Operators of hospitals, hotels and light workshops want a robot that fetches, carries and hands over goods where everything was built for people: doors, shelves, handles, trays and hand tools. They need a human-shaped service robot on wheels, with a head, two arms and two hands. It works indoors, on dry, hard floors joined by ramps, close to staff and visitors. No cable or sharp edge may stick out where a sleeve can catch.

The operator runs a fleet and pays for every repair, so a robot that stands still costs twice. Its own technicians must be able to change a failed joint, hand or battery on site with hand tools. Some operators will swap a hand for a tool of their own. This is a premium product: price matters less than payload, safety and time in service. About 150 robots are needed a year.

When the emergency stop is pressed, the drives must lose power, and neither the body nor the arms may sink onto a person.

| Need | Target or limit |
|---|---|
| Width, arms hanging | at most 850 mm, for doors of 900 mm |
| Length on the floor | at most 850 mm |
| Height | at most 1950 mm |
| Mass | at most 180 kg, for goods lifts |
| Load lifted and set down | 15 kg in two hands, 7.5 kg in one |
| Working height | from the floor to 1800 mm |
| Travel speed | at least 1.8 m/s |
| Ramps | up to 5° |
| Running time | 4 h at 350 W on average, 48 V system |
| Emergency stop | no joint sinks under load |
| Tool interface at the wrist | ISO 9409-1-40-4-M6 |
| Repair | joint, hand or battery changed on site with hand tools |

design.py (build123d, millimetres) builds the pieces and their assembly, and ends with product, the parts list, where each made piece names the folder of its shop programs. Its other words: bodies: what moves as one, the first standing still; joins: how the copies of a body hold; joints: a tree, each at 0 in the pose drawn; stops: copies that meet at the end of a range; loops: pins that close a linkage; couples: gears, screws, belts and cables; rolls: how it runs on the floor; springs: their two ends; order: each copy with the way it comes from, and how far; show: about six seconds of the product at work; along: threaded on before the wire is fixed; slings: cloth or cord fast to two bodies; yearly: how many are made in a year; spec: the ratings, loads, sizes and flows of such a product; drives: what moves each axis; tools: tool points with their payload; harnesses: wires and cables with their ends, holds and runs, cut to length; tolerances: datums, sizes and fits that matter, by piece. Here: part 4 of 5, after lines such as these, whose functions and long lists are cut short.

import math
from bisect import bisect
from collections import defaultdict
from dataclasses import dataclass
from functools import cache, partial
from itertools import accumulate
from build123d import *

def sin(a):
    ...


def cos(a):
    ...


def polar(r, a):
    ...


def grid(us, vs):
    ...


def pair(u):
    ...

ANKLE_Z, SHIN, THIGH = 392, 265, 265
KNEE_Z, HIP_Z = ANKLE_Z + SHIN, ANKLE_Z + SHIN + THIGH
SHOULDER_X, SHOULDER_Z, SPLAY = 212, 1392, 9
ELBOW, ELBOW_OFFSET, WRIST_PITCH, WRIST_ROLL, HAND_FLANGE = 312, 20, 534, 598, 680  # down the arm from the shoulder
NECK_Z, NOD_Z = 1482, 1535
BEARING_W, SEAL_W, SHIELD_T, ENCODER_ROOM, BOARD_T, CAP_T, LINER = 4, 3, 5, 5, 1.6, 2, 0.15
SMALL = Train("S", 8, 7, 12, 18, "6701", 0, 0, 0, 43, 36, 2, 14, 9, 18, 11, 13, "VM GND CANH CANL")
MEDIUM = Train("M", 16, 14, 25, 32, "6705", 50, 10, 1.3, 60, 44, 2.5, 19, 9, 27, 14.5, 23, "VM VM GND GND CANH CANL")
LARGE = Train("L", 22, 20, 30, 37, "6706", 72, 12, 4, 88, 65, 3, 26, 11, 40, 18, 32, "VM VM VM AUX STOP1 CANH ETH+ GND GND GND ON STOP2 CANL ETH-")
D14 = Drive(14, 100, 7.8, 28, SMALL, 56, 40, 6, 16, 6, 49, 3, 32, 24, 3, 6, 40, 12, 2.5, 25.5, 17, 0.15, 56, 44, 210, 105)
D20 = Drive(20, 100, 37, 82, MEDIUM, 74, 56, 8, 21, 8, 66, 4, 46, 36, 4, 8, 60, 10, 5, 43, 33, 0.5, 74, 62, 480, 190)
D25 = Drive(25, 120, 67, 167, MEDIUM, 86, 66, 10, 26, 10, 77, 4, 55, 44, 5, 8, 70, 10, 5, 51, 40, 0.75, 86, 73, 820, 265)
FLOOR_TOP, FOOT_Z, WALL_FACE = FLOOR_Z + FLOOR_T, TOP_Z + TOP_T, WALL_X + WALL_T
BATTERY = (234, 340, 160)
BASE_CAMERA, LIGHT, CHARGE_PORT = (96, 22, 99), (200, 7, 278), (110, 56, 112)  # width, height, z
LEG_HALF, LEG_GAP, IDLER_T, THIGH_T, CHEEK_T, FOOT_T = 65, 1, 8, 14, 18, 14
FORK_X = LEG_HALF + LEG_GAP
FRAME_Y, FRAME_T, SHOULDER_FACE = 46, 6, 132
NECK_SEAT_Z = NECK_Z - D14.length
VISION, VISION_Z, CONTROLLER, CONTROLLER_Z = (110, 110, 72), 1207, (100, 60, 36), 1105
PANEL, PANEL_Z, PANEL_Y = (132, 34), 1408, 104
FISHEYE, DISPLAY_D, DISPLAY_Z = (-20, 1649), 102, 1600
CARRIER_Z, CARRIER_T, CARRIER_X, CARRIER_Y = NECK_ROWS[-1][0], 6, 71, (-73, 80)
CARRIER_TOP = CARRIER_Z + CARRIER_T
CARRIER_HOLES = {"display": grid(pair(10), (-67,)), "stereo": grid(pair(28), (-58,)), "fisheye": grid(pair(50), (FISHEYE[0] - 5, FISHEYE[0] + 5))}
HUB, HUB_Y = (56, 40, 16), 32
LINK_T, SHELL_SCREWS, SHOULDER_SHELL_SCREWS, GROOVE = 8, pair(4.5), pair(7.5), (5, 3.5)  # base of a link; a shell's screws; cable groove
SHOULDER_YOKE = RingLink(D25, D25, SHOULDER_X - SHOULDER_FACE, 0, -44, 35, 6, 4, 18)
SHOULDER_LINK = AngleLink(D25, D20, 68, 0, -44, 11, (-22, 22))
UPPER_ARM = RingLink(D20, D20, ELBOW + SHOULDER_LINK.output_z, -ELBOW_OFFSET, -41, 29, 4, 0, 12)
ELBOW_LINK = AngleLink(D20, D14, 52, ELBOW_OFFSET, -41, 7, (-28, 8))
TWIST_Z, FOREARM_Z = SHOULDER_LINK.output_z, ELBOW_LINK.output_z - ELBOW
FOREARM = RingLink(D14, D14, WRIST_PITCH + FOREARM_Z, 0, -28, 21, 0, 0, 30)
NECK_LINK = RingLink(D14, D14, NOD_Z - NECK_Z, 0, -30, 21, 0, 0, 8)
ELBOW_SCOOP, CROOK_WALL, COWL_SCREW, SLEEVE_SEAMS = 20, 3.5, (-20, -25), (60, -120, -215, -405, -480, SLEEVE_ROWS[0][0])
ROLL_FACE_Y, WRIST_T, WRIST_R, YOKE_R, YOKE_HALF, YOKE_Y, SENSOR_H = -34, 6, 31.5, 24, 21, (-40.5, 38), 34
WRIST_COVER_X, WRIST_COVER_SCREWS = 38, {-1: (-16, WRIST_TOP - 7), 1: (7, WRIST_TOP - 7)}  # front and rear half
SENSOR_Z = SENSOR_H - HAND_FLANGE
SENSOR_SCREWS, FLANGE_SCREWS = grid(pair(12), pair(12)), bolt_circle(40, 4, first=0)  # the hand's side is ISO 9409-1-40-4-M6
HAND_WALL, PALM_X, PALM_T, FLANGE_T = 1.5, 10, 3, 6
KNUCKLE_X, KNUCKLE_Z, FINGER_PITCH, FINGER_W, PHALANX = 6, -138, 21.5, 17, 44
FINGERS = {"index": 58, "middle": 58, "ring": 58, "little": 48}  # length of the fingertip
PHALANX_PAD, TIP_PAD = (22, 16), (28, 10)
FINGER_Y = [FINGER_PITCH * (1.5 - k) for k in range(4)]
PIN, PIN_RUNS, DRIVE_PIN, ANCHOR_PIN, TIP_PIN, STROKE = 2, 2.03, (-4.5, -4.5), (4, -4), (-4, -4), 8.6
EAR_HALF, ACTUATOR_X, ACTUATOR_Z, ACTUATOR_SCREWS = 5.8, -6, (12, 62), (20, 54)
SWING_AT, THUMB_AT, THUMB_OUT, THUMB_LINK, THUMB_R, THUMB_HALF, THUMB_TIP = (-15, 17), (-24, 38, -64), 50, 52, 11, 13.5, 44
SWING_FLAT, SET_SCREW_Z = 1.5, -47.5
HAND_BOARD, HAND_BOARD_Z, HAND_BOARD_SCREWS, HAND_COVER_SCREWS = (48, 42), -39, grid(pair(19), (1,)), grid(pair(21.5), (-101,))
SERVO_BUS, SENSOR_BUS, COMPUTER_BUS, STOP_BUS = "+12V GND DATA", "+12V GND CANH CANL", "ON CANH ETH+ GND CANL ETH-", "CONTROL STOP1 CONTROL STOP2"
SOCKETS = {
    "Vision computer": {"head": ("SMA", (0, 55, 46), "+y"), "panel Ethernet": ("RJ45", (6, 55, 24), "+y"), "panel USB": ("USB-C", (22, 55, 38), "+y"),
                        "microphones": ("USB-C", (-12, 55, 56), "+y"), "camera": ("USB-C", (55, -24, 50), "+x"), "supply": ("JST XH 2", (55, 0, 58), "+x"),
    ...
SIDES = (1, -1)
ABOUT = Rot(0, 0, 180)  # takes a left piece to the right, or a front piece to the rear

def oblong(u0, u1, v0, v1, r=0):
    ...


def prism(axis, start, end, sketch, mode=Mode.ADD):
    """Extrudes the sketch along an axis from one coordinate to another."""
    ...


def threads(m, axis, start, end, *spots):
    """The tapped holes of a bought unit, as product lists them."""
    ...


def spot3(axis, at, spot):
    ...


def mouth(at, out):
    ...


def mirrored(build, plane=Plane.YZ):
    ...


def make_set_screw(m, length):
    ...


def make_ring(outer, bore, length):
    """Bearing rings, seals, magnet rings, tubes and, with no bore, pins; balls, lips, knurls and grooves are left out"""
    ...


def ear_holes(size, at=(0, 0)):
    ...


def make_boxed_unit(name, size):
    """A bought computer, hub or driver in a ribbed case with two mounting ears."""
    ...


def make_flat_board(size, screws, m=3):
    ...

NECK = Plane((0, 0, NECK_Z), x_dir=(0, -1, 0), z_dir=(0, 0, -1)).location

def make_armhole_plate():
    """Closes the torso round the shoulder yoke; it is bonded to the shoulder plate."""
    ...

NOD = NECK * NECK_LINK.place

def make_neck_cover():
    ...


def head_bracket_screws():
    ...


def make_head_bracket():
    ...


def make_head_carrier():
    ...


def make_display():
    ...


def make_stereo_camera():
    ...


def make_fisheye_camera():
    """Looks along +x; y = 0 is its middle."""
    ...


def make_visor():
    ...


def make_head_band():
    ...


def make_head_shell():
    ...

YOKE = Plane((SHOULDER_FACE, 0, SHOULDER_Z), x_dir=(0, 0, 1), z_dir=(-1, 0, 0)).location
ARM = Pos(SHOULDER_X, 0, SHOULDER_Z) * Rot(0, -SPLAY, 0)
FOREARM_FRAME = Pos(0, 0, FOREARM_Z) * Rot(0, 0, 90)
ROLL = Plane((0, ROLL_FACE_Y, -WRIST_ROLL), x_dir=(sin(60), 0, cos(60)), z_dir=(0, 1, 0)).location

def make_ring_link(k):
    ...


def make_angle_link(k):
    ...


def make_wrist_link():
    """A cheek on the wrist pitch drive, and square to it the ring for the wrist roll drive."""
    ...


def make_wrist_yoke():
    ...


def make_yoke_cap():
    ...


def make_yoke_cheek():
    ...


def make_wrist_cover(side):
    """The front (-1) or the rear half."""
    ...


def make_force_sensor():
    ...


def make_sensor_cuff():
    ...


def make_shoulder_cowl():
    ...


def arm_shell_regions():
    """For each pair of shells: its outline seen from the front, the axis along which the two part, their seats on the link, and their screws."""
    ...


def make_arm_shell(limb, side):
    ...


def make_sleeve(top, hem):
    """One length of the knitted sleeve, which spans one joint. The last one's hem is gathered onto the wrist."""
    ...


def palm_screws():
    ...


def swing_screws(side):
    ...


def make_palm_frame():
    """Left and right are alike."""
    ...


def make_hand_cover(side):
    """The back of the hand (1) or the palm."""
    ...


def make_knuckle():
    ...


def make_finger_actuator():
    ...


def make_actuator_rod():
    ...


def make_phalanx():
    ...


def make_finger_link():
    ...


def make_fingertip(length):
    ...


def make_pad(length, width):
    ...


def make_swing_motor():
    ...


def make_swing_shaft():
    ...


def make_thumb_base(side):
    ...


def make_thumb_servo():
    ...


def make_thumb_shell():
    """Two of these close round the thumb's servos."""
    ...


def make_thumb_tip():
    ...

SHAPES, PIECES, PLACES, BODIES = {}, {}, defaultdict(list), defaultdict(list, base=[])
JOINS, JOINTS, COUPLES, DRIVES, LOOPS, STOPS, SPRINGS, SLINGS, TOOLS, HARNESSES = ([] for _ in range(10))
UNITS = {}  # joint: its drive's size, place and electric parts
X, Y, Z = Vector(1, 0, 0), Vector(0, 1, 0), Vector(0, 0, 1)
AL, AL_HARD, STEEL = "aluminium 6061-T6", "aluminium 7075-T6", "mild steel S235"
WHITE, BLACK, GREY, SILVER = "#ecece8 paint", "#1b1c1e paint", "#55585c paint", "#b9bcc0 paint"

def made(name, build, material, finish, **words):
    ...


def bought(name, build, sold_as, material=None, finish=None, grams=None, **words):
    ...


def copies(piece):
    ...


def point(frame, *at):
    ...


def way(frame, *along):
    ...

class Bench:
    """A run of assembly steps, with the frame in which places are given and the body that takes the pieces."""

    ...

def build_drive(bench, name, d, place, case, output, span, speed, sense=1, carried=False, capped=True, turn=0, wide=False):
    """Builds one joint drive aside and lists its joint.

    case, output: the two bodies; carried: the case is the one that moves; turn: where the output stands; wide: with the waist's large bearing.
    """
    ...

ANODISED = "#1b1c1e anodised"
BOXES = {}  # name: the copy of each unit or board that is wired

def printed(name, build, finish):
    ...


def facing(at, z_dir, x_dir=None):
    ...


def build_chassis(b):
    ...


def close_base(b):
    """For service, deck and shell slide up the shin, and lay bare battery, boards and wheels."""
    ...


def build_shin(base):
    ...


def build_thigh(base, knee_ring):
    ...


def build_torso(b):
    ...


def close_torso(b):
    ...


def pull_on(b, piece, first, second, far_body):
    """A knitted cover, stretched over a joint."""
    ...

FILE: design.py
def build_head(torso, collar):
    neck = torso.at(NECK, "neck")
    neck.put(made("Neck link", partial(make_ring_link, NECK_LINK), AL, "aluminium"), side=-Z)
    neck.output_screws(D14, Pos(), LINK_T)
    neck.take(build_drive(neck, "neck pitch", D14, NECK_LINK.place, "neck", "head", (-30, 30), 120, -1), "neck pitch drive", Y)
    neck.mount_screws(D14, NECK_LINK.place)
    b = torso.at(body="head")
    b.put(made("Head bracket", make_head_bracket, AL, "aluminium"), side=X)
    b.output_screws(D14, NOD, WRIST_T, sunk=True)
    carrier = b.put(made("Head carrier", make_head_carrier, AL, "aluminium"))
    b.screws(3, 12, "+z", CARRIER_TOP, head_bracket_screws())
    pull_on(torso, bought("Neck cover", make_neck_cover, "seamless elastic knit tube, 110 x 200", "fabric", "#121214 fabric", 30), collar, carrier, "head")
    b.put(bought("Display", make_display, "round 4-inch display, 720 x 720, 5 V 1.5 W", "glass", "black plastic", 70), side=-Y)
    b.screws(3, 8, "+z", CARRIER_TOP + 3, CARRIER_HOLES["display"])
    for turn in (Pos(), ABOUT):
        b.put(bought("Fisheye camera", make_fisheye_camera, "fisheye camera module, 1 megapixel, 5 V 1 W", "plastic", "black plastic", 14), Pos(0, FISHEYE[0], 0) * turn)
    b.screws(3, 8, "+z", CARRIER_TOP + 3, CARRIER_HOLES["fisheye"])
    b.put(bought("Camera hub", partial(make_boxed_unit, "Camera hub", HUB), "camera and display serialiser hub, 48 V 3 W", "aluminium", ANODISED, 60), Pos(0, HUB_Y, CARRIER_TOP))
    b.screws(3, 8, "+z", CARRIER_TOP + 2, ear_holes(HUB, (0, HUB_Y)))
    b.standoffs(3, 5.5, 35, "+z", CARRIER_TOP, CARRIER_HOLES["stereo"])
    b.put(bought("Stereo camera", make_stereo_camera, "RGB stereo camera, two lenses, 5 V 2 W", "plastic", "black plastic", 40))
    b.screws(3, 8, "+z", CARRIER_TOP + 38, CARRIER_HOLES["stereo"])
    face, middle = b.aside(), CARRIER_Z + CARRIER_T / 2
    band = face.put(printed("Head band", make_head_band, GREY))
    face.put(made("Visor", make_visor, "resin", "#060608 gloss plastic"), side=-Y, glue=band)
    b.take(face, "face", -Y)
    for s, axis in ((1, "+x"), (-1, "-x")):
        b.screws(3, 6, axis, s * (CARRIER_X + 2), [(FISHEYE[0], middle)])
    b.put(printed("Head shell", make_head_shell, WHITE), side=Y)
    b.screws(3, 8, "+y", CARRIER_Y[1] + 3, grid(pair(8), (middle,)))


def build_finger(palm, name, y, length):
    b = palm.aside(Pos(KNUCKLE_X, y, KNUCKLE_Z))
    rod, first, second, coupler = (f"{name} {part}" for part in ("rod", "phalanx", "tip", "link"))
    middle, tip_pin = (0, -PHALANX), (TIP_PIN[0], TIP_PIN[1] - PHALANX)

    def pin(spot, long, body, seat):
        piece = bought(f"Hinge pin {PIN}x{long}", partial(make_ring, PIN, 0, long), f"hardened hinge pin {PIN} x {long}, one end knurled", "hardened steel", "bright steel", long / 40)
        b.put(piece, facing((spot[0], -long / 2, spot[1]), Y), Y, 20, body, press=seat)

    knuckle = b.put(made("Knuckle", make_knuckle, AL_HARD, ANODISED))
    sold_as = "micro linear servo actuator, 12 V 5 W, 200 N, coreless motor, planetary stage, self-locking screw, encoder"
    drive = [b.copy(bought("Finger actuator", make_finger_actuator, sold_as, "aluminium", "dark grey plastic", 24, threads=threads(2, "x", -0.5, -4, *grid((0,), ACTUATOR_SCREWS)))),
             b.copy(bought("Finger actuator rod", make_actuator_rod, sold_as, "steel", "bright steel", 1.6), body=rod)]
    b.step(drive, -X, 20)
    b.put(made("Finger link", make_finger_link, "stainless steel 304", "stainless steel"), side=-Z, travel=20, body=coupler)
    pin(ANCHOR_PIN, 10, b.body, knuckle)
    tip = b.put(made(f"Fingertip {length}", partial(make_fingertip, length), AL, "aluminium"), Pos(0, 0, -PHALANX), -Z, 20, second)
    pin(tip_pin, 10, second, tip)
    phalanx = b.put(made("Finger phalanx", make_phalanx, AL, "aluminium"), side=X, travel=25, body=first)
    for spot in ((0, 0), DRIVE_PIN, middle):
        pin(spot, 16, first, phalanx)
    b.put(made("Phalanx pad", partial(make_pad, *PHALANX_PAD), "rubber NBR", "black rubber"), facing((-FINGER_W / 2, 0, -PHALANX / 2), -X, Z), -X, 10, first, glue=phalanx)
    b.put(made("Fingertip pad", partial(make_pad, *TIP_PAD), "rubber NBR", "black rubber"), facing((-5, 0, 19 - PHALANX - length), -X, Z), -X, 10, second, glue=tip)
    palm.take(b, name, -X, 40)
    palm.screws(2, 10, "+x", PALM_X + PALM_T, [spot for spot in palm_screws() if spot[0] == y])
    b.joint(name, palm.body, rod, (ACTUATOR_X, 0, ACTUATOR_Z[0]), Z, (0, STROKE), "slide")
    for parent, child, spot in ((palm.body, first, (0, 0)), (first, second, middle), (palm.body, coupler, ANCHOR_PIN)):
        b.joint(child, parent, child, spot3("y", 0, spot), Y)
    LOOPS.append({"between": [rod, first], "type": "slot", "at": point(b.frame, spot3("y", 0, DRIVE_PIN)), "axis": way(b.frame, Y), "along": way(b.frame, X)})
    LOOPS.append({"between": [coupler, second], "at": point(b.frame, spot3("y", 0, tip_pin)), "axis": way(b.frame, Y)})
    DRIVES.append({"joint": name, "by": drive, "rated": 120, "peak": 200, "speed": 9})
    BOXES[name] = drive[0]


def build_thumb(palm, name, side, hand):
    """side: the sign of y on which the thumb lies."""
    root, link, end = (f"{name} {part}" for part in ("base", "link", "tip"))
    group = palm.aside(body=root)
    fork = group.put(made(f"Thumb base {hand}", partial(make_thumb_base, side), AL, "aluminium"))
    b = group.at(Pos(THUMB_AT[0], side * THUMB_AT[1], THUMB_AT[2]) * Rot(side * THUMB_OUT, 0, 0))
    core, sold_as = b.aside(body=link), "micro worm servo, 12 V 5 W, 1.2 N m, coreless motor, hollow output, encoder"
    half = core.put(printed("Thumb shell", make_thumb_shell, BLACK))
    servos = []
    for place, body in ((Pos(), root), (Pos(0, 0, -THUMB_LINK) * Rot(180, 0, 0), end)):
        servos.append([core.copy(bought("Thumb servo", make_thumb_servo, sold_as, "aluminium", "dark grey plastic", 22), place, glue=half),
                       core.copy(bought("Thumb servo output", partial(make_ring, 7, 3, 2 * THUMB_R + 0.2), sold_as, "steel", "bright steel", 5), place * facing((-THUMB_R - 0.1, 0, 0), X), body)])
        core.step(servos[-1], -X, 30)
    core.put("Thumb shell", ABOUT, -X, 30, glue=half)
    b.take(core, link, -Z, 40)
    tip_place = Pos(0, 0, -THUMB_LINK) * (ABOUT if side > 0 else Pos())
    tip = b.put(made("Thumb tip", make_thumb_tip, AL, "aluminium"), tip_place, -Z, 30, end)
    b.put("Fingertip pad", tip_place * facing((0, 8, -29), Y, Z), -Y * side, 10, end, glue=tip)
    for z, body, seat, servo in ((0, root, fork, servos[0]), (-THUMB_LINK, end, tip, servos[1])):
        pin = b.put(bought("Grooved pin 3x26", partial(make_ring, 3, 0, 26), "grooved pin ISO 8740, 3 x 26", "steel", "bright steel", 1.4), facing((-13, 0, z), X), -X, 30, body, press=seat)
        JOINS.append([pin, servo[1], "press"])
    palm.take(group, name, -Z, 200)
    screw = bought("Set screw M3x4", partial(make_set_screw, 3, 4), "ISO4026 M3x4")
    palm.at(body=root).fasteners(screw, "-y" if side > 0 else "+y", side * (SWING_AT[1] - SWING_FLAT - 4), [(SWING_AT[0], SET_SCREW_Z)], 8)
    palm.joint(f"{name} swing", palm.body, root, (SWING_AT[0], side * SWING_AT[1], -42), Z * side, (0, 90))
    for joint, parent, child, z, servo, reach in ((f"{name} flexion", root, link, 0, servos[0], 60), (f"{name} tip", link, end, -THUMB_LINK, servos[1], 80)):
        b.joint(joint, parent, child, (0, 0, z), -X * side, (0, reach))
        DRIVES.append({"joint": joint, "by": servo, "rated": 0.6, "peak": 1.2, "speed": 90})
        BOXES[joint] = servo[0]
    UNITS[name] = {"frame": b.frame, "shell": half}


def build_hand(b, hand, side):
    group, swing = b.aside(), f"{hand} thumb swing"
    frame = group.put(made("Palm frame", make_palm_frame, AL_HARD, "aluminium"))
    sold_as, place = "micro planetary servo gearmotor 12 mm, 12 V 5 W, 1.2 N m, shaft 4 with a flat, with encoder", Pos(SWING_AT[0], side * SWING_AT[1], 0)
    motor = [group.copy(bought("Thumb swing motor", make_swing_motor, sold_as, "steel", "grey steel", 20, threads=threads(2, "z", -FLANGE_T, -FLANGE_T - 5, *grid(pair(3.5), (0,)))), place),
             group.copy(bought("Thumb swing shaft", make_swing_shaft, sold_as, "steel", "bright steel", 1.4), place * Pos(0, 0, -50.5) * (Pos() if side > 0 else ABOUT), f"{hand} thumb base")]
    group.step(motor, -Z, 150)
    group.screws(2, 8, "+z", -2, swing_screws(side))
    DRIVES.append({"joint": swing, "by": motor, "rated": 0.6, "peak": 1.2, "speed": 90})
    b.take(group, f"{hand} palm", -Z, 30)
    b.screws(6, 14, "-z", -FLANGE_T, FLANGE_SCREWS)
    board = b.put(made("Hand board", partial(make_flat_board, HAND_BOARD, HAND_BOARD_SCREWS, 2), "FR4", "green"), facing((PALM_X - 3, 0, HAND_BOARD_Z), -X, -Y), -Z, 120)
    b.screws(2, 6, "-x", PALM_X - 3 - BOARD_T, [(y, HAND_BOARD_Z + z) for y, z in HAND_BOARD_SCREWS])
    for (finger, length), y in zip(FINGERS.items(), FINGER_Y):
        build_finger(b, f"{hand} {finger}", side * y, length)
    b.put(printed("Palm cover", partial(make_hand_cover, -1), "#8d9096 paint"), side=-X, travel=50)
    b.screws(2, 6, "-x", PALM_X - 3, HAND_COVER_SCREWS)
    build_thumb(b, f"{hand} thumb", side, hand)
    b.put(printed("Hand back cover", partial(make_hand_cover, 1), SILVER), side=X, travel=50)
    b.screws(2, 6, "+x", PALM_X + PALM_T + 3, grid(pair(12), (-66,)))
    TOOLS.append({"on": frame, "at": point(b.frame, PALM_X, 0, -90), "payload_kg": 7.5})
    BOXES[swing] = motor[0]
    UNITS[f"{hand} hand"] = {"frame": b.frame, "board": board, "palm": frame}


def fit_ring_link(b, piece, k, joint, output, span, speed, sense, turn=0):
    """Screws a ring link to the drive above it, unless it is there already, and the next drive into its ring."""
    link = b.put(made(piece, partial(make_ring_link, k), AL_HARD, "aluminium"), side=-Z) if piece else None
    b.output_screws(k.sits_on, Pos(), LINK_T)
    b.take(build_drive(b, joint, k.holds, k.place, b.body, output, span, speed, sense, turn=turn), f"{joint} drive", Y)
    b.mount_screws(k.holds, k.place)
    UNITS[joint]["link"] = link


def hang_drive(b, piece, k, joint, output, span, speed, sense):
    """Builds a drive aside and screws an angle link to its rear."""
    place = Plane((k.offset, 0, k.output_z), x_dir=(0, -1, 0)).location
    unit = build_drive(b, joint, k.holds, place, b.body, output, span, speed, sense, capped=False)
    UNITS[joint]["link"] = unit.at(place.inverse()).put(made(piece, partial(make_angle_link, k), AL_HARD, "aluminium"))
    unit.screws(3, 14, "+z", k.holds.length + LINK_T, k.holds.rear_screws)
    return unit


def fit_shells(b, limb):
    _, axis, seats, screws = arm_shell_regions()[limb]
    for s, sign, seat, which in zip(SIDES, "+-", seats, {"x": ("outer", "inner"), "y": ("rear", "front")}[axis]):
        name = b.put(printed(f"{limb} shell {which}", partial(make_arm_shell, limb, s), "white plastic"), side={"x": X, "y": Y}[axis] * s, travel=70)
        b.screws(3, 8, sign + axis, seat + 3 * s, screws)
    return name


def build_arm(torso, side, name):
    body = {part: f"{name} {part}" for part in ("shoulder yoke", "shoulder", "upper arm", "elbow link", "forearm", "wrist", "hand")}
    yoke = torso.at(YOKE, body["shoulder yoke"])
    group = yoke.aside()
    link = group.put(made("Shoulder yoke", partial(make_ring_link, SHOULDER_YOKE), AL_HARD, ANODISED))
    cowl = group.put(printed("Shoulder cowl", make_shoulder_cowl, GREY))
    for s, axis in ((1, "+x"), (-1, "-x")):
        group.screws(3, 6, axis, s * (SHOULDER_YOKE.half + 3), [COWL_SCREW])
    yoke.take(group, body["shoulder yoke"], -Z)
    fit_ring_link(yoke, None, SHOULDER_YOKE, f"{name} shoulder roll", body["shoulder"], (-10 - SPLAY, 150 - SPLAY), 120, -1, -SPLAY)
    UNITS[f"{name} shoulder roll"]["link"] = link
    arm = torso.aside(ARM, body["shoulder"])
    # As drawn, the arm stands out by its splay, the upper arm is turned in by 90 and the forearm back by 90; each turns 160 from its middle.
    # The elbow has its whole range once the upper arm is turned forward; across the body, the flank ends it.
    arm.steps += hang_drive(arm, "Shoulder link", SHOULDER_LINK, f"{name} arm twist", body["upper arm"], (-70, 250), 150, side).steps
    fit_ring_link(arm.at(Pos(0, 0, TWIST_Z), body["upper arm"]), "Upper arm link", UPPER_ARM, f"{name} elbow", body["elbow link"], (0, 140), 150, 1)
    elbow = arm.at(Pos(-ELBOW_OFFSET, 0, -ELBOW), body["elbow link"])
    elbow.take(hang_drive(elbow, "Elbow link", ELBOW_LINK, f"{name} forearm twist", body["forearm"], (-250, 70), 180, side), f"{name} forearm twist drive", -Y)
    elbow.output_screws(D20, ELBOW_LINK.place, ELBOW_LINK.thick, sunk=True)
    fit_ring_link(arm.at(FOREARM_FRAME, body["forearm"]), "Forearm link", FOREARM, f"{name} wrist pitch", body["wrist"], (-80, 80), 180, side)

    wrist, hand = arm.at(body=body["wrist"]), arm.at(body=body["hand"])
    link = wrist.put(made("Wrist link", make_wrist_link, AL_HARD, ANODISED), side=X)
    wrist.output_screws(D14, FOREARM_FRAME * FOREARM.place, WRIST_T, sunk=True)
    wrist.take(build_drive(wrist, f"{name} wrist roll", D14, ROLL, wrist.body, hand.body, (-80, 80), 180), f"{name} wrist roll drive", Y)
    wrist.mount_screws(D14, ROLL)
    UNITS[f"{name} wrist roll"]["link"] = link
    cover = wrist.put(printed("Wrist cover front", partial(make_wrist_cover, -1), BLACK), side=-Y)
    wrist.put(printed("Wrist cover rear", partial(make_wrist_cover, 1), BLACK), side=Y)
    wrist.sunk_screws(3, 8, "+x", WRIST_COVER_X, WRIST_COVER_SCREWS.values())
    group, flange = hand.aside(), Pos(0, 0, -HAND_FLANGE)
    fork = group.put(made("Wrist yoke", make_wrist_yoke, AL_HARD, "aluminium"))
    BOXES[f"{name} force sensor"] = group.put(bought("Force sensor", make_force_sensor, "six-axis force and torque sensor, 12 V, CAN, ISO 9409-1-40-4-M6", "aluminium", "aluminium", 150,
                                                     threads=threads(6, "z", 0, 10, *FLANGE_SCREWS) + threads(4, "z", SENSOR_H, SENSOR_H - 9, *SENSOR_SCREWS)), flange, -Z)
    group.screws(4, 14, "+z", SENSOR_Z + LINK_T, SENSOR_SCREWS)
    group.put(printed("Sensor cuff", make_sensor_cuff, SILVER), flange, -Z, glue=fork)
    hand.take(group, f"{name} wrist yoke", -Y)
    hand.output_screws(D14, ROLL, ROLL_FACE_Y - YOKE_Y[0], sunk=True)
    hand.put(printed("Yoke cheek", make_yoke_cheek, SILVER), side=Y)
    hand.sunk_screws(3, 8, "+y", YOKE_Y[1] + 4, grid(pair(12), (SENSOR_Z + LINK_T / 2,)))
    build_hand(hand.at(flange), name, -side)
    UNITS[f"{name} hand"]["link"] = fork
    hand.put(printed("Yoke cap", make_yoke_cap, SILVER), side=-Y, glue=fork)  # on adhesive tape; it is peeled off to reach the screws

    carriers = dict(zip(arm_shell_regions(), (body[part] for part in ("shoulder", "upper arm", "elbow link", "forearm"))))
    shells = {limb: fit_shells(arm.at(body=carriers[limb]), limb) for limb in ("Upper arm", "Elbow", "Forearm")}
    shoulder = torso.at(ARM, body["shoulder"])
    shoulder.take(arm, f"{name} arm", -Y)
    shoulder.output_screws(D25, SHOULDER_LINK.place, SHOULDER_LINK.thick, sunk=True)
    shells["Shoulder"] = fit_shells(shoulder, "Shoulder")
    seats = [(cowl, yoke.body), *((shells[limb], carrier) for limb, carrier in carriers.items())]
    spans = [*zip(seats[1:], seats), (seats[-1], (cover, wrist.body))]
    for limb, ((seat, carrier), far), top, hem in zip((*carriers, "Wrist"), spans, SLEEVE_SEAMS, SLEEVE_SEAMS[1:]):
        piece = bought(f"{limb} sleeve", partial(make_sleeve, top, hem), f"seamless elastic knit tube 90, cut to {top - hem}", "fabric", "#e9e7e4 fabric", (top - hem) / 9)
        pull_on(shoulder.at(body=carrier), piece, seat, *far)


LINE = Bench(Pos(), "base")
WHEELS = build_chassis(LINE)
KNEE_IDLER = build_shin(LINE)
close_base(LINE)
build_thigh(LINE, KNEE_IDLER)
TORSO = LINE.at(body="torso")
build_torso(TORSO)
TORSO.put(printed("Armhole plate left", make_armhole_plate, GREY), side=X, glue="Shoulder plate-1")
TORSO.put(printed("Armhole plate right", partial(mirrored, SHAPES["Armhole plate left"]), GREY), side=-X, glue="Shoulder plate-2")
build_head(TORSO, close_torso(TORSO))
build_arm(TORSO, 1, "left")
build_arm(TORSO.at(ABOUT), -1, "right")


# ================================================================ wiring
# Free lengths from end to tie, by harness; where no side is named, left and right are alike.
FREE_LENGTHS = {
    "motion computer bus": [120, 125], "battery cable": [120], "charging cable": [65, 140, 95, 115], "wheel supply": [85], "wheel bus": [85], "left hub motor": [110, 145],
    "right hub motor": [105, 105, 130, 135, 160], "base computer bus": [85], "front lidar": [135, 120], "rear lidar": [220, 115, 115, 85], "light strip lead": [230, 145],
    "shin trunk": [90, 90], "knee trunk": [240, 70], "hip trunk": [194, 50], "waist feed": [140], "fan lead": [155], "speaker lead": [55],
    "vision computer supply": [130], "computer link": [175], "chest camera": [50, 145], "microphone cable": [120], "panel Ethernet": [155], "panel USB": [170],
    "neck yaw bus": [100, 24], "head bus": [125, 90], "head video": [100, 185, 260], "fisheye camera-2 lead": [60], "display-1 lead": [90], "stereo camera-1 lead": [90],
    "fisheye camera-1 lead": [60], "ankle brake": [26], "knee brake": [26], "waist brake": [20], "hip brake": [26], "neck yaw motor": [13], "shoulder pitch brake": [20],
    "shoulder roll brake": [20], "arm twist brake": [20], "elbow brake": [20], "left shoulder pitch bus": [135, 50], "shoulder roll bus": [140, 70],
    "arm twist bus": [125, 140], "elbow bus": [125, 60], "forearm twist bus": [155, 26], "left wrist roll bus": [100, 105], "force sensor": [80], "index lead": [22],
    "middle lead": [16], "ring lead": [16], "little lead": [22], "thumb swing lead": [40], "thumb tip lead": [10], "thumb lead": [70],
    "right shoulder pitch bus": [140, 50], "right wrist roll bus": [95, 105], "base camera": [158, 150],
    "base trunk": [205, 95, 95], "waist trunk": [225, 95], "arm feed": [70, 130], "neck feed": [60, 185], "stop circuit": [205, 60], "power switch lead": [210, 65],
    "ankle motor": [65], "knee motor": [65], "waist motor": [50], "hip motor": [65], "shoulder pitch motor": [50], "neck pitch motor": [13], "shoulder roll motor": [50],
    "arm twist motor": [50], "elbow motor": [50], "forearm twist motor": [13], "wrist pitch motor": [13], "wrist roll motor": [13], "wrist pitch bus": [125, 31]}
COLOURS = {"VM": "red", "GND": "black", "AUX": "orange", "ON": "orange", "CANH": "yellow", "CANL": "green", "ETH+": "blue", "D+": "green", "STOP1": "violet", "STOP2": "grey",
           "+12V": "red", "+5V": "red", "BAT": "red", "VW": "red", "CHARGE": "red", "U": "yellow", "V": "green", "W": "blue"}
POWER_NETS = ("VM", "GND", "AUX", "ON", "STANDBY", "BAT", "VW", "CHARGE", "+12V", "+5V", "U", "V", "W")
WIRE_D, TIE_MOUNT_H = {12: 4.6, 16: 2.9, 18: 1.7, 20: 1.35, 22: 1.15, 24: 1, 26: 0.87, 28: 0.78, 30: 0.7}, 3.2
BUS_WIRE = {"S": (26, 26, 1.5), "M": (22, 24, 2), "L": (20, 26, 3.5)}  # AWG of power and signal wires, amps a power wire


def place_of(copy):
    piece, number = copy.rsplit("-", 1)
    return PLACES[piece][int(number) - 1]


def plug(board, ref, **words):
    return {"board": UNITS[board]["board"] if board in UNITS else board, "ref": ref, "keyed": "label", **words}


def wire_end(copy, by, at, out, **words):
    frame = place_of(copy) * mouth(at, out)
    return {"on": copy, "by": by, "at": point(frame, 0, 0, 0), "out": way(frame, Z), "row": way(frame, X), **words}


def socket(copy, name, **words):
    return wire_end(copy, *SOCKETS[copy.rsplit("-", 1)[0]][name], keyed="label", **words)


def lead(copy, at, out, **words):
    return wire_end(copy, "lead", at, out, **words)


def wires(nets, power, signal, amps, **renamed):
    """Pin to pin. renamed: what a net is called at the first end."""
    return [[f"{renamed[net]}>{net}" if net in renamed else net, f"a.{k}", f"b.{k}",
             f"AWG{power if net in POWER_NETS else signal} {COLOURS.get(net, 'white')} {'PTFE' if power > 17 else 'silicone'}", amps if net in POWER_NETS else 0.1]
            for k, net in enumerate(nets.split(), 1)]


def make_tie_mount():
    """The cable lies along x, on the bridge."""
    with BuildPart() as mount:
        prism("z", 0, 1, oblong(-4.75, 4.75, -4.75, 4.75, 1))
        prism("y", -2, 2, oblong(-3, 3, 1, TIE_MOUNT_H) - oblong(-1.5, 1.5, 1, TIE_MOUNT_H - 1))
    return mount.part


def steps_round(copy, steps):
    """The run of steps that puts this copy, and the place after that step."""
    for k, step in enumerate(steps):
        if found := (steps, k + 1) if copy in step.get("put", ()) else steps_round(copy, step.get("steps", ())):
            return found
    return None


def stick_tie_mount(host, place):
    bench = Bench(place, next(body for body, members in BODIES.items() if host in members))
    name = bench.put(bought("Tie mount", make_tie_mount, "self-adhesive cable tie mount 9.5 x 9.5", "nylon", "white plastic", 0.2), travel=5, glue=host)
    welded = [copy for *both, how in JOINS if how == "weld" for copy in both[::-1]]
    steps, k = steps_round(welded[-1] if host in welded else host, LINE.steps)
    steps[k:k] = bench.steps
    return name


def harness(name, after, first, route, last, cores, frame=Pos(), cover="twisted"):
    """One run between two ends. cores: a list of wires, or a ready-made cable as (kind, diameter).

    The route lists points and cable ties: (copy, point, along) round that copy, or (copy, point, along, out) on a mount that is stuck to it there.
    """
    lengths = iter(FREE_LENGTHS.get(name) or FREE_LENGTHS.get(name.split(" ", 1)[-1], [0] * 9))
    via, holds, loose = ["a", next(lengths)], {}, isinstance(cores, list)
    across = 1.2 * math.hypot(*(WIRE_D[int(core[3][3:5])] for core in cores)) if loose else cores[1]
    for stop in route:
        if isinstance(stop[0], str):
            copy, at, along, *out = stop
            if out:
                copy, at = stick_tie_mount(copy, frame * facing(at, out[0], along)), Vector(at) + out[0] * (TIE_MOUNT_H + across / 2 + 0.2)
            holds[key := f"tie {len(holds) + 1}"] = {"tie": copy, "at": point(frame, at), "along": way(frame, along)}
            via += [key, next(lengths)]
        else:
            via.append(point(frame, stop))
    laid = {"wires": cores} if loose else {"cables": [{"kind": cores[0], "d": cores[1], "from": "a", "to": "b", "amps": 0.5}]}
    HARNESSES.append({"name": name, "after": after, "ends": {"a": first, "b": last}, "holds": holds, "runs": [{"via": [*via, "b"], **({"cover": cover} if cover and loose else {})}], **laid})


def wire_drive(joint):
    unit = UNITS[joint]
    d, t, frame = unit["size"], unit["size"].train, unit["frame"]
    awg, amps = {"S": (26, 1.5), "M": (24, 3.5), "L": (18, 8.5)}[t.name]

    def over(hole, pads):
        return [(*hole[0], d.board_z), (*((u + v) / 2 for u, v in zip(hole[0], pads)), d.length - 2.5)] if t.brake_d else []

    harness(f"{joint} motor", unit["board"], lead(unit["stator"], (0, -d.lead_r, d.shield_z - 1), "+z", pitch=3.5), over(t.motor_hole, (0, -t.pad_r)),
            plug(joint, "J3", out=way(frame, Z if t.brake_d else -Z)), wires("U V W", awg, awg, amps), frame, None)
    if t.brake_d:
        harness(f"{joint} brake", unit["board"], lead(unit["brake"], (*t.brake_hole[0], t.brake_h), "+z"), over(t.brake_hole, t.brake_pads),
                plug(joint, "J4", out=way(frame, Z)), wires("VM BRAKE", 30, 30, 0.2), frame, None)


def through(joint):
    """From a driver's inner plug down the cable tube."""
    unit = UNITS[joint]
    return [point(unit["frame"], 0, 0, z) for z in (unit["size"].board_z - unit["size"].train.tube / 2, 8)]


def link_cable(joint, following, frame, route, after=None, ref="J1"):
    """The bus from one drive, through its hollow shaft, to the next board."""
    t, far = UNITS[joint]["size"].train, UNITS[following].get("size", D14).train
    cores = [[net, f"a.{t.bus.split().index(net) + 1}" if far is not t else a, *rest] for net, a, *rest in wires(far.bus, *BUS_WIRE[far.name])]
    if t is MEDIUM:  # each supply wire leaves through a fuse of its own
        cores = [[f"VM{a[2:]}>VM" if net == "VM" else net, a, *rest] for net, a, *rest in cores]
    inside = [point(frame.inverse(), p) for p in through(joint)]
    harness(f"{joint} bus", UNITS[joint]["board"], plug(joint, "J2"), inside + route, plug(following, ref, after=after or f"@{following} drive", fitted_in_place=True), cores, frame)


def ring_cable(joint, following, k):
    """Along the base of a ring link, or on a small one along the drive that it holds, and down into that drive."""
    y, z, unit = k.face_y + k.holds.board_z + 4.6, k.holds.od / 2 - k.length, UNITS[following]
    route = [(unit["housing"], (0, 16, z), Y, Z)] if k.holds is D14 else [(unit["link"], (0, k.sits_on.out_d / 2 + 1, -LINK_T - 2), Y), (k.offset, y, min(z + 4, -26))]
    link_cable(joint, following, unit["frame"] * k.place.inverse(), route)


def angle_cable(joint, following, k, after=None):
    """Down the groove in an angle link's cheek, and in under its shelf."""
    y = k.face_y - k.thick + GROOVE[1] / 2
    route = [(UNITS[following]["link"], (0, y, -30), -Z), (0, y, 4 - k.drop), (0.3 * k.offset, y + 7, -k.drop - 6)]
    link_cable(joint, following, place_of(UNITS[following]["link"]), route, after)


def wire_arm(name):
    pitch, roll, twist, elbow, forearm, wrist, flex, hand = (f"{name} {part}" for part in ("shoulder pitch", "shoulder roll", "arm twist", "elbow", "forearm twist", "wrist pitch", "wrist roll", "hand"))
    ring_cable(pitch, roll, SHOULDER_YOKE)
    angle_cable(roll, twist, SHOULDER_LINK, f"@{name} arm")
    ring_cable(twist, elbow, UPPER_ARM)
    angle_cable(elbow, forearm, ELBOW_LINK)
    ring_cable(forearm, wrist, FOREARM)
    link, yoke, x, y = UNITS[flex]["link"], UNITS[hand]["link"], WRIST_T - FOREARM.face_y - 2, YOKE_Y[0] + 2
    link_cable(wrist, flex, place_of(link), [(x, 15 * sin(60), -WRIST_PITCH - 15 * cos(60)), (x, 23, -553), (link, (x - 3, 14, -570), -Z, Y), (x, 25, -581)])
    link_cable(flex, hand, place_of(yoke), [(yoke, (0, y, -WRIST_ROLL - 22), -Z), (0, -30, SENSOR_Z), (0, -30, -HAND_FLANGE - 8), (2, -28, -HAND_FLANGE - 20)], UNITS[hand]["board"])


def wire_hand(name, side):
    hand = f"{name} hand"
    frame, board, cores = UNITS[hand]["frame"], UNITS[hand]["board"], wires(SERVO_BUS, 30, 30, 0.4)
    harness(f"{name} force sensor", board, lead(BOXES[f"{name} force sensor"], (0, 25, 8), "+y"), [(0, 30.5, 0), (0, 30, -10), (-2, 20, -19), (-7, 2, -26)],
            plug(hand, "J2"), wires(SENSOR_BUS, 30, 30, 0.2), frame)
    for k, (finger, y) in enumerate(zip(FINGERS, FINGER_Y)):
        harness(f"{name} {finger} lead", f"@{name} {finger}", lead(BOXES[f"{name} {finger}"], (ACTUATOR_X + 2, -math.copysign(4, side * y), ACTUATOR_Z[1]), "+z"), [],
                plug(hand, f"J{6 - k if side > 0 else 3 + k}"), cores)
    harness(f"{name} thumb swing lead", board, lead(BOXES[f"{name} thumb swing"], (0, -6 * side, -16), "-y" if side > 0 else "+y"), [(-15, 2 * side, -23), (-13, 0, -34)],
            plug(hand, "J7"), cores, frame)
    first, second = BOXES[f"{name} thumb flexion"], BOXES[f"{name} thumb tip"]
    harness(f"{name} thumb tip lead", second, lead(second, (0, 0, -21), "-z"), [], wire_end(first, "solder", (0, 0, -21), "-z"), cores)
    harness(f"{name} thumb lead", f"@{name} thumb", lead(first, (0, -9 * side, -3), "-y" if side > 0 else "+y"), [(-24, 22 * side, -79), (-21, 7 * side, -69), (-13, 0, -55)],
            plug(hand, "J8"), cores, frame)


def wire_base():
    power, wall, floor, driver, computer, last = "Power board-1", "Chassis wall-1", "Chassis floor-1", "Wheel driver-1", "Base computer-1", "Wheel driver-1"
    harness("battery cable", last, lead("Battery-1", (BATTERY[0] / 2, 5, 32), "+x", pitch=7.2), [(170, 5, 114), (188, 5, 132)], plug(power, "J1"), wires("GND BAT", 12, 12, 20))
    harness("charging cable", last, lead("Charging port-1", (48, 326, 105), "+x"), [(floor, (100, 312, FLOOR_TOP), X - Y, Z), (floor, (180, 210, FLOOR_TOP), -Y, Z), (floor, (180, 120, FLOOR_TOP), -Y, Z), (186, 62, 130)],
            plug(power, "J2"), wires("GND CHARGE", 16, 16, 10))
    harness("wheel supply", last, plug(power, "J4"), [(190, 101, 214)], socket(driver, "supply"), wires("GND VW", 16, 16, 10))
    harness("wheel bus", last, plug(power, "J6"), [(180, 101, 198)], socket(driver, "bus"), wires("STOP2 GND CANH CANL", 26, 26, 0.1))
    motor = wires("U V W BRAKE+ BRAKE- ENC+ ENC- A B INDEX", 18, 26, 4.5)
    harness("left hub motor", last, lead(BOXES["left wheel"], (0, 0, 0), "-z"), [(196, 0, 100), (165, 16, 94), (floor, (156, 60, FLOOR_TOP), Y, Z), (160, 110, 108), (184, 137, 145)],
            socket(driver, "left", fitted_in_place=True), motor)
    harness("right hub motor", last, lead(BOXES["right wheel"], (0, 0, 0), "-z"),
            [(-196, 0, 100), (-172, 18, 92), *((floor, (-166, y, FLOOR_TOP), Y, Z) for y in (60, 160)), *((floor, (x, 212, FLOOR_TOP), X, Z) for x in pair(-65)), (135, 218, 105), (146, 222, 150)],
            socket(driver, "right", fitted_in_place=True), motor)
    harness("base computer bus", last, plug(power, "J5"), [(186, -88, 212)], socket(computer, "bus"), wires(COMPUTER_BUS, 24, 26, 0.5))
    serial = wires("+12V GND TX RX", 26, 26, 0.3)
    harness("front lidar", last, lead("Lidar-1", (27, 0, 12), "+x"), [(70, -282, 130), (floor, (110, -245, FLOOR_TOP), X + Y, Z), (145, -220, 135)], socket(computer, "front lidar"), serial)
    harness("rear lidar", last, lead("Lidar-2", (-27, 0, 12), "-x"), [(90, 275, 162), (125, 238, 205), *((wall, (WALL_FACE, y, 252), -Y, X) for y in (190, 80, -30))],
            socket(computer, "rear lidar"), serial)
    harness("base camera", last, socket("Depth camera-1", "data"), [(48, -322, 143), (floor, (146, -284, FLOOR_TOP), X + Y, Z), (165, -245, 150)], socket(computer, "camera"), ("USB cable", 3))
    harness("light strip lead", "@base shell", lead("Light strip-1", (0, -305, LIGHT[2]), "+y"), [(50, -275, 268), (135, -225, 252), (wall, (WALL_FACE, -170, 252), Y, X), (155, -70, 250)],
            plug(power, "J7"), wires("+12V GND", 26, 26, 0.2))


def wire_leg():
    trunk, cheek = wires(LARGE.bus, *BUS_WIRE["L"]), FORK_X + CHEEK_T
    harness("base trunk", UNITS["ankle"]["board"], plug("ankle", "J2"),
            [*through("ankle"), ("Pedestal drive cheek-1", (cheek, 0, ANKLE_Z - 52), -Z, X), (89, 0, 310), (108, 0, 296), ("Chassis top-1", (132, 14, FOOT_Z), X, Z), (176, 4, 255)],
            plug("Power board-1", "J3", after="@shin", fitted_in_place=True), trunk)
    harness("shin trunk", "Shin core-1", plug("ankle", "J1"), [("Shin core-1", (-46, 22, ANKLE_Z + SHIN / 2), Z, -Y)], plug("knee", "J1"), trunk)
    plate, face = "Thigh drive plate-1", FORK_X + THIGH_T
    for joint, other, s, z, tie in (("knee", "hip", 1, KNEE_Z, (FORK_X + 5, -8, 745)), ("hip", "knee", -1, HIP_Z, (face, -16, 868))):
        coupling = wire_end(plate, "Micro-Fit 2x7", (face + 3.6, -16, 815), "-z" if s > 0 else "+z", row=[0, 1, 0], mates=f"{other} trunk.b", after="@hip", fitted_in_place=True, keyed="label")
        harness(f"{joint} trunk", UNITS[joint]["board"], plug(joint, "J2"), [*through(joint), (face + 11, -2, z + 25 * s), (plate, tie, Z * s, X)], coupling, trunk)
    harness("waist trunk", "@hip drive", plug("hip", "J1"),
            [(-24, 0, 982), *through("waist")[::-1], (0, -16, 1136), ("Torso frame-2", (0, -FRAME_Y - FRAME_T / 2, 1146), -Y, -Z), (-6, -94, 1155)], plug("Torso board-1", "J1", after="Torso board-1", fitted_in_place=True), trunk)


def wire_torso():
    frame, board, vision, motion = "Torso frame-2", "Torso board-1", "Vision computer-1", "Motion computer-1"
    front, face = -FRAME_Y - FRAME_T / 2, -FRAME_Y - FRAME_T
    harness("waist feed", board, plug(board, "J2"), [(22, -86, 1165), (18, -75, 1112)], plug("waist", "J1"), wires(MEDIUM.bus, *BUS_WIRE["M"], VM="VM_WAIST"))
    for s, name, ref, fan, number in ((1, "left", "J3", "J10", 1), (-1, "right", "J4", "J11", 2)):
        harness(f"{name} arm feed", board, plug(board, ref), [(s * 38, -84, 1262), (frame, (s * 32, face, 1295), Z, -Y), (s * 18, front, 1322), (s * 38, -8, 1324)],
                plug(f"{name} shoulder pitch", "J1"), wires(MEDIUM.bus, *BUS_WIRE["M"], VM=f"VM_{name.upper()}"))
        harness(f"{name} fan lead", board, lead(f"Fan-{number}", (-s * 11, -20, 6), "-y"), [(s * 28, -33, 1303), (s * 18, front, 1306), (s * 40, -68, 1295), (s * 57, -82, 1252)],
                plug(board, fan), wires("+12V GND", 28, 28, 0.1))
        harness(f"{name} speaker lead", f"Speaker-{number}", lead(f"Speaker-{number}", (5, -s * 12, 19), "+z"), [(s * 66, 4, 1164)], socket(vision, f"{name} speaker"), wires("SPK+ SPK-", 26, 26, 0.8))
    harness("neck feed", board, plug(board, "J5"), [(0, -80, 1258), (frame, (0, face, 1290), Z, -Y), (4, front, 1330), (26, -34, 1365), (34, -36, 1405), (22, -38, 1421)],
            plug("neck yaw", "J1"), wires(SMALL.bus, *BUS_WIRE["S"], VM="VM_NECK"))
    harness("motion computer bus", board, plug(board, "J6"), [(-56, -94, 1182), (-70, -60, 1172), ("Vision computer-1", (-VISION[0] / 2, -12, 1160), Y, -X), (-74, 40, 1145), (-76, 68, 1122)], socket(motion, "bus"),
            wires(COMPUTER_BUS, 24, 26, 0.6))
    harness("vision computer supply", board, plug(board, "J7"), [(60, -84, 1190), (86, -60, 1200), (80, -20, 1207)], socket(vision, "supply"), wires("ON GND", 22, 22, 1.3))
    harness("computer link", "Motion computer-1", socket(motion, "vision"), [(92, 74, 1128), (75, 92, 1175), (42, 96, 1195)], socket(vision, "motion"), ("Cat6", 3.6))
    harness("chest camera", board, socket("Depth camera-2", "data"), [(frame, (44, face, 1105), Z, -Y), (85, -50, 1150), (98, -22, 1178)], socket(vision, "camera"), ("USB cable", 3))
    harness("microphone cable", "Microphone array-1", lead("Microphone array-1", (-12, 0, 0), "-z"), [(-12, front, 1323), (-12, -18, 1312)], socket(vision, "microphones"), ("USB cable", 3))

    def from_panel(x, inward):
        return [(x, 66, PANEL_Z - 14), (inward, FRAME_Y, 1366)]

    harness("stop circuit", board, wire_end("Stop button contacts-1", "solder", (0, 0, -28), "-z"), [*from_panel(0, -4), (-6, 20, 1340), (-6, -20, 1333), (9, front, 1314), (frame, (13, face, 1290), -Z, -Y), (18, -80, 1258)],
            plug(board, "J9"), wires(STOP_BUS, 26, 26, 0.1))
    harness("power switch lead", board, wire_end("Power switch-1", "solder", (0, 0, -22), "-z"), [*from_panel(-36, -26), (-22, 10, 1335), (-20, -25, 1330), (-6, front, 1313), (frame, (-13, face, 1290), -Z, -Y), (-20, -82, 1258)],
            plug(board, "J8"), wires("STANDBY ON", 22, 22, 2.5))
    harness("panel Ethernet", "@switch panel", lead("Ethernet socket-1", (0, 0, -22), "-z"), [*from_panel(27, 16), (6, 24, 1325)], socket(vision, "panel Ethernet"), ("Cat6", 3.6))
    harness("panel USB", "@switch panel", lead("USB socket-1", (0, 0, -18), "-z"), [*from_panel(46, 30), (22, 12, 1325)], socket(vision, "panel USB"), ("USB cable", 3))

def wire_head():
    hub, bracket, x = "Camera hub-1", "Head bracket-1", WRIST_T - NECK_LINK.face_y
    below = Vector(0, *polar(1, -65))
    ring_cable("neck yaw", "neck pitch", NECK_LINK)
    harness("head bus", UNITS["neck pitch"]["board"], plug("neck pitch", "J2"), [*through("neck pitch"), (42, 0, NOD_Z + 10), (bracket, (x, -5, 1580), Z, X), (44, 0, CARRIER_TOP), (42, 16, 1637)],
            socket(hub, "bus", after=hub, fitted_in_place=True), wires(SMALL.bus, 26, 26, 0.3))
    harness("head video", UNITS["neck pitch"]["board"], socket(hub, "video", after=hub, fitted_in_place=True),
            [(55, 24, 1639), (46, 4, CARRIER_TOP), (bracket, (x, 5, 1580), -Z, X), (46, 2, NOD_Z + 12), (20, 1.8, NOD_Z), (-36, 1.8, NOD_Z), (-49, 0, NOD_Z - 14),
             (UNITS["neck pitch"]["housing"], Vector(-26, 0, NOD_Z) + below * D14.od / 2, X, below), (0, 1.8, NECK_Z - 8), (0, 1.8, NECK_SEAT_Z)], socket("Vision computer-1", "head", fitted_in_place=True), ("coax", 1.37))
    video = wires("+5V GND D+ D-", 28, 28, 0.4)
    for k, (copy, at, out) in enumerate((("Fisheye camera-2", (55, 0, 1648), "-x"), ("Display-1", (-4.5, -75, 1640), "+y"), ("Stereo camera-1", (4.5, -63, 1676), "+y"),
                                        ("Fisheye camera-1", (55, 0, 1648), "-x"))):
        harness(f"{copy.lower()} lead", "Stereo camera-1", lead(copy, at, out), [], socket(hub, k), video)


# Rails, all from the 48 V battery (40 A fuse in the pack):
#   VM   48 V 15 A  power board, behind two relays in series; trunk cable to the ankle, knee and hip drivers and to the torso board, which fuses
#                   the buses of waist (5 A), arms (6.3 A each) and neck (2 A); past the shoulder, each wire has 2.5 A.
#                   Each driver feeds its own motor and brake and reads its two encoder rings.
#   VW   48 V 10 A  behind the same relays; wheel driver, and from there both hub motors with their brakes and encoders.
#   AUX  48 V  5 A  up the trunk to the power switch, and to nothing else.
#   ON   48 V 3.5 A past the switch: both torso computers, and down the trunk the base computer (lidars, base camera) and the light strip.
#                   Behind a fuse of 1 A, as CONTROL, it feeds the stop button and the fans.
#   +12V 12 V  3 A  made on each hand board; finger actuators, thumb servos and force sensor.
# Each contact of the stop button holds one relay; when either opens, VM and VW drop and the brakes close. On release they are precharged first.
wire_base()
wire_leg()
wire_torso()
wire_head()
for drive in [joint for joint in UNITS if "stator" in UNITS[joint]]:
    wire_drive(drive)
for arm, thumb_side in (("left", -1), ("right", 1)):
    wire_arm(arm)
    wire_hand(arm, thumb_side)

def both(**moves):
    return {f"{side} {joint.replace('_', ' ')}": value for joint, value in moves.items() for side in ("left", "right")}


def grasp(share):
    return both(**{finger: STROKE * share for finger in FINGERS}, thumb_swing=90 * share, thumb_tip=25 * share)


SHOW = [{"move": {"roll": 300, **both(shoulder_pitch=15, arm_twist=90, forearm_twist=-90, elbow=60)}, "seconds": 1.5},
        {"move": {"ankle": -55, "knee": 100, "hip": 5, "neck pitch": 20, **both(shoulder_pitch=70, elbow=25, wrist_pitch=15)}, "seconds": 2},
        {"move": {**grasp(0.7), **both(shoulder_roll=-5, wrist_roll=10)}, "seconds": 1},
        {"move": {"ankle": 0, "knee": 0, "hip": 0, "neck pitch": 0, **both(shoulder_pitch=25, elbow=80, wrist_pitch=-15)}, "seconds": 2},
        {"move": {"waist": 70, "hip": 15, "neck yaw": 30, **both(shoulder_pitch=80, elbow=35)}, "seconds": 1.5},
        {"move": {**grasp(0), **both(shoulder_roll=15, wrist_roll=-15)}, "seconds": 1}]

if __name__ == "__main__":
    assembly = Compound(children=[
        *copies("Chassis floor"),  # Chassis floor
        *copies("Chassis wall"),  # Chassis wall
        *copies("Wheel clevis"),  # Wheel clevis
        *copies("Cap screw M6x20"),  # Cap screw M6x20
        *copies("Wheel arm"),  # Wheel arm
        *copies("Pivot bush"),  # Pivot bush
        *copies("Hub motor stator"),  # Hub motor stator
        *copies("Hub motor rotor"),  # Hub motor rotor
        *copies("Tyre"),  # Tyre
        *copies("Cap screw M6x30"),  # Cap screw M6x30
        *copies("Dowel pin 10x45"),  # Dowel pin 10x45
        *copies("Spring tower"),  # Spring tower
        *copies("Wheel spring"),  # Wheel spring
        *copies("Spring guide screw"),  # Spring guide screw
        *copies("Castor plate"),  # Castor plate
        *copies("Castor fork"),  # Castor fork
        *copies("Castor wheel"),  # Castor wheel
        *copies("Cap screw M6x12"),  # Cap screw M6x12
        *copies("Battery"),  # Battery
        *copies("Battery clamp"),  # Battery clamp
        *copies("Battery pad"),  # Battery pad
        *copies("Cap screw M5x12"),  # Cap screw M5x12
        *copies("Lidar stand"),  # Lidar stand
        *copies("Lidar"),  # Lidar
        *copies("Cap screw M3x8"),  # Cap screw M3x8
        *copies("Depth camera"),  # Depth camera
        *copies("Charging port"),  # Charging port
        *copies("Cap screw M3x16"),  # Cap screw M3x16
        *copies("Standoff M3x10"),  # Standoff M3x10
        *copies("Power board"),  # Power board
        *copies("Cap screw M3x6"),  # Cap screw M3x6
        *copies("Base computer"),  # Base computer
        *copies("Wheel driver"),  # Wheel driver
        *copies("Chassis top"),  # Chassis top
        *copies("Cap screw M8x25"),  # Cap screw M8x25
        *copies("Pedestal sill"),  # Pedestal sill
        *copies("Shin drive plate"),  # Shin drive plate
        *copies("Motor housing 40"),  # Motor housing 40
        *copies("Shaft seal L"),  # Shaft seal L
        *copies("Motor stator 40"),  # Motor stator 40
        *copies("Rotor shaft 40"),  # Rotor shaft 40
        *copies("Motor rotor 40"),  # Motor rotor 40
        *copies("Bearing 6706 inner ring"),  # Bearing 6706 inner ring
        *copies("Bearing 6706 outer ring"),  # Bearing 6706 outer ring
        *copies("End shield 40"),  # End shield 40
        *copies("Brake L"),  # Brake L
        *copies("Brake disc L"),  # Brake disc L
        *copies("Output bearing 40"),  # Output bearing 40
        *copies("Output flange 40"),  # Output flange 40
        *copies("Flexspline 40"),  # Flexspline 40
        *copies("Circular spline 40"),  # Circular spline 40
        *copies("Wave generator 40"),  # Wave generator 40
        *copies("Cap screw M8x40"),  # Cap screw M8x40
        *copies("Cable tube 40"),  # Cable tube 40
        *copies("Cable liner 40"),  # Cable liner 40
        *copies("Motor encoder ring L"),  # Motor encoder ring L
        *copies("Output encoder ring L"),  # Output encoder ring L
        *copies("Driver board L"),  # Driver board L
        *copies("Cap screw M3x22"),  # Cap screw M3x22
        *copies("Cap screw M8x16"),  # Cap screw M8x16
        *copies("Shin core"),  # Shin core
        *copies("Cap screw M8x20"),  # Cap screw M8x20
        *copies("Barrel cover"),  # Barrel cover
        *copies("Shin idler plate"),  # Shin idler plate
        *copies("Tapping screw 2.9x13"),  # Tapping screw 2.9x13
        *copies("Bearing 6812 inner ring"),  # Bearing 6812 inner ring
        *copies("Bearing 6812 outer ring"),  # Bearing 6812 outer ring
        *copies("Pedestal drive cheek"),  # Pedestal drive cheek
        *copies("Cap screw M8x30"),  # Cap screw M8x30
        *copies("Pedestal idler cheek"),  # Pedestal idler cheek
        *copies("Cap screw M10x25"),  # Cap screw M10x25
        *copies("Base shell"),  # Base shell
        *copies("Lidar niche left"),  # Lidar niche left
        *copies("Lidar niche right"),  # Lidar niche right
        *copies("Shell block left"),  # Shell block left
        *copies("Shell block right"),  # Shell block right
        *copies("Bumper"),  # Bumper
        *copies("Wheel cover"),  # Wheel cover
        *copies("Base camera window"),  # Base camera window
        *copies("Light strip"),  # Light strip
        *copies("Port bezel"),  # Port bezel
        *copies("Tapping screw 2.9x19"),  # Tapping screw 2.9x19
        *copies("Standoff M3x20"),  # Standoff M3x20
        *copies("Deck rim"),  # Deck rim
        *copies("Deck"),  # Deck
        *copies("Countersunk screw M3x8"),  # Countersunk screw M3x8
        *copies("Pedestal cover"),  # Pedestal cover
        *copies("Waist plate"),  # Waist plate
        *copies("Dowel pin 5x14"),  # Dowel pin 5x14
        *copies("Diamond pin 5x14"),  # Diamond pin 5x14
        *copies("Motor housing 25"),  # Motor housing 25
        *copies("Shaft seal M"),  # Shaft seal M
        *copies("Motor stator 25"),  # Motor stator 25
        *copies("Rotor shaft 25"),  # Rotor shaft 25
        *copies("Motor rotor 25"),  # Motor rotor 25
        *copies("Bearing 6705 inner ring"),  # Bearing 6705 inner ring
        *copies("Bearing 6705 outer ring"),  # Bearing 6705 outer ring
        *copies("End shield 25"),  # End shield 25
        *copies("Brake M"),  # Brake M
        *copies("Brake disc M"),  # Brake disc M
        *copies("Output bearing 25W"),  # Output bearing 25W
        *copies("Output flange 25W"),  # Output flange 25W
        *copies("Flexspline 25W"),  # Flexspline 25W
        *copies("Circular spline 25W"),  # Circular spline 25W
        *copies("Wave generator 25W"),  # Wave generator 25W
        *copies("Output bearing 25"),  # Output bearing 25
        *copies("Output flange 25"),  # Output flange 25
        *copies("Flexspline 25"),  # Flexspline 25
        *copies("Circular spline 25"),  # Circular spline 25
        *copies("Wave generator 25"),  # Wave generator 25
        *copies("Cap screw M4x30"),  # Cap screw M4x30
        *copies("Cable tube 25"),  # Cable tube 25
        *copies("Cable liner 25"),  # Cable liner 25
        *copies("Motor encoder ring M"),  # Motor encoder ring M
        *copies("Output encoder ring M"),  # Output encoder ring M
        *copies("Driver board M"),  # Driver board M
        *copies("Cap screw M2.5x20"),  # Cap screw M2.5x20
        *copies("Drive cap 25"),  # Drive cap 25
        *copies("Cap screw M4x12"),  # Cap screw M4x12
        *copies("Hip saddle"),  # Hip saddle
        *copies("Cap screw M5x16"),  # Cap screw M5x16
        *copies("Hip drive plate"),  # Hip drive plate
        *copies("Motor housing 32"),  # Motor housing 32
        *copies("Motor stator 32"),  # Motor stator 32
        *copies("Rotor shaft 32"),  # Rotor shaft 32
        *copies("Motor rotor 32"),  # Motor rotor 32
        *copies("End shield 32"),  # End shield 32
        *copies("Output bearing 32"),  # Output bearing 32
        *copies("Output flange 32"),  # Output flange 32
        *copies("Flexspline 32"),  # Flexspline 32
        *copies("Circular spline 32"),  # Circular spline 32
        *copies("Wave generator 32"),  # Wave generator 32
        *copies("Cap screw M6x35"),  # Cap screw M6x35
        *copies("Cable tube 32"),  # Cable tube 32
        *copies("Cable liner 32"),  # Cable liner 32
        *copies("Cap screw M6x14"),  # Cap screw M6x14
        *copies("Hip cover"),  # Hip cover
        *copies("Hip idler plate"),  # Hip idler plate
        *copies("Thigh drive plate"),  # Thigh drive plate
        *copies("Thigh bridge"),  # Thigh bridge
        *copies("Thigh idler plate"),  # Thigh idler plate
        *copies("Thigh cover"),  # Thigh cover
        *copies("Knee guard"),  # Knee guard
        *copies("Thigh post"),  # Thigh post
        *copies("Cap screw M4x20"),  # Cap screw M4x20
        *copies("Torso frame"),  # Torso frame
        *copies("Switch panel"),  # Switch panel
        *copies("USB socket"),  # USB socket
        *copies("Panel nut M12"),  # Panel nut M12
        *copies("Ethernet socket"),  # Ethernet socket
        *copies("Panel nut M16"),  # Panel nut M16
        *copies("Stop button body"),  # Stop button body
        *copies("Stop button nut"),  # Stop button nut
        *copies("Stop button head"),  # Stop button head
        *copies("Stop button contacts"),  # Stop button contacts
        *copies("Power switch"),  # Power switch
        *copies("Vision computer"),  # Vision computer
        *copies("Cap screw M3x12"),  # Cap screw M3x12
        *copies("Motion computer"),  # Motion computer
        *copies("Fan shelf"),  # Fan shelf
        *copies("Fan"),  # Fan
        *copies("Cap screw M4x14"),  # Cap screw M4x14
        *copies("Motor housing 14"),  # Motor housing 14
        *copies("Shaft seal S"),  # Shaft seal S
        *copies("Motor stator 14"),  # Motor stator 14
        *copies("Rotor shaft 14"),  # Rotor shaft 14
        *copies("Motor rotor 14"),  # Motor rotor 14
        *copies("Bearing 6701 inner ring"),  # Bearing 6701 inner ring
        *copies("Bearing 6701 outer ring"),  # Bearing 6701 outer ring
        *copies("End shield 14"),  # End shield 14
        *copies("Output bearing 14"),  # Output bearing 14
        *copies("Output flange 14"),  # Output flange 14
        *copies("Flexspline 14"),  # Flexspline 14
        *copies("Circular spline 14"),  # Circular spline 14
        *copies("Wave generator 14"),  # Wave generator 14
        *copies("Cable tube 14"),  # Cable tube 14
        *copies("Cable liner 14"),  # Cable liner 14
        *copies("Motor encoder ring S"),  # Motor encoder ring S
        *copies("Output encoder ring S"),  # Output encoder ring S
        *copies("Standoff M2x5"),  # Standoff M2x5
        *copies("Driver board S"),  # Driver board S
        *copies("Cap screw M2x5"),  # Cap screw M2x5
        *copies("Neck plate"),  # Neck plate
        *copies("Cap screw M3x14"),  # Cap screw M3x14
        *copies("Shoulder plate"),  # Shoulder plate
        *copies("Speaker"),  # Speaker
        *copies("Torso board"),  # Torso board
        *copies("Microphone array"),  # Microphone array
        *copies("Standoff M3x45"),  # Standoff M3x45
        *copies("Armhole plate left"),  # Armhole plate left
        *copies("Armhole plate right"),  # Armhole plate right
        *copies("Collar"),  # Collar
        *copies("Chest"),  # Chest
        *copies("Lower chest rib"),  # Lower chest rib
        *copies("Upper chest rib"),  # Upper chest rib
        *copies("Chest camera window"),  # Chest camera window
        *copies("Cap screw M3x10"),  # Cap screw M3x10
        *copies("Back"),  # Back
        *copies("Lower back rib"),  # Lower back rib
        *copies("Upper back rib"),  # Upper back rib
        *copies("Flank left"),  # Flank left
        *copies("Flank right"),  # Flank right
        *copies("Neck link"),  # Neck link
        *copies("Drive cap 14"),  # Drive cap 14
        *copies("Head bracket"),  # Head bracket
        *copies("Head carrier"),  # Head carrier
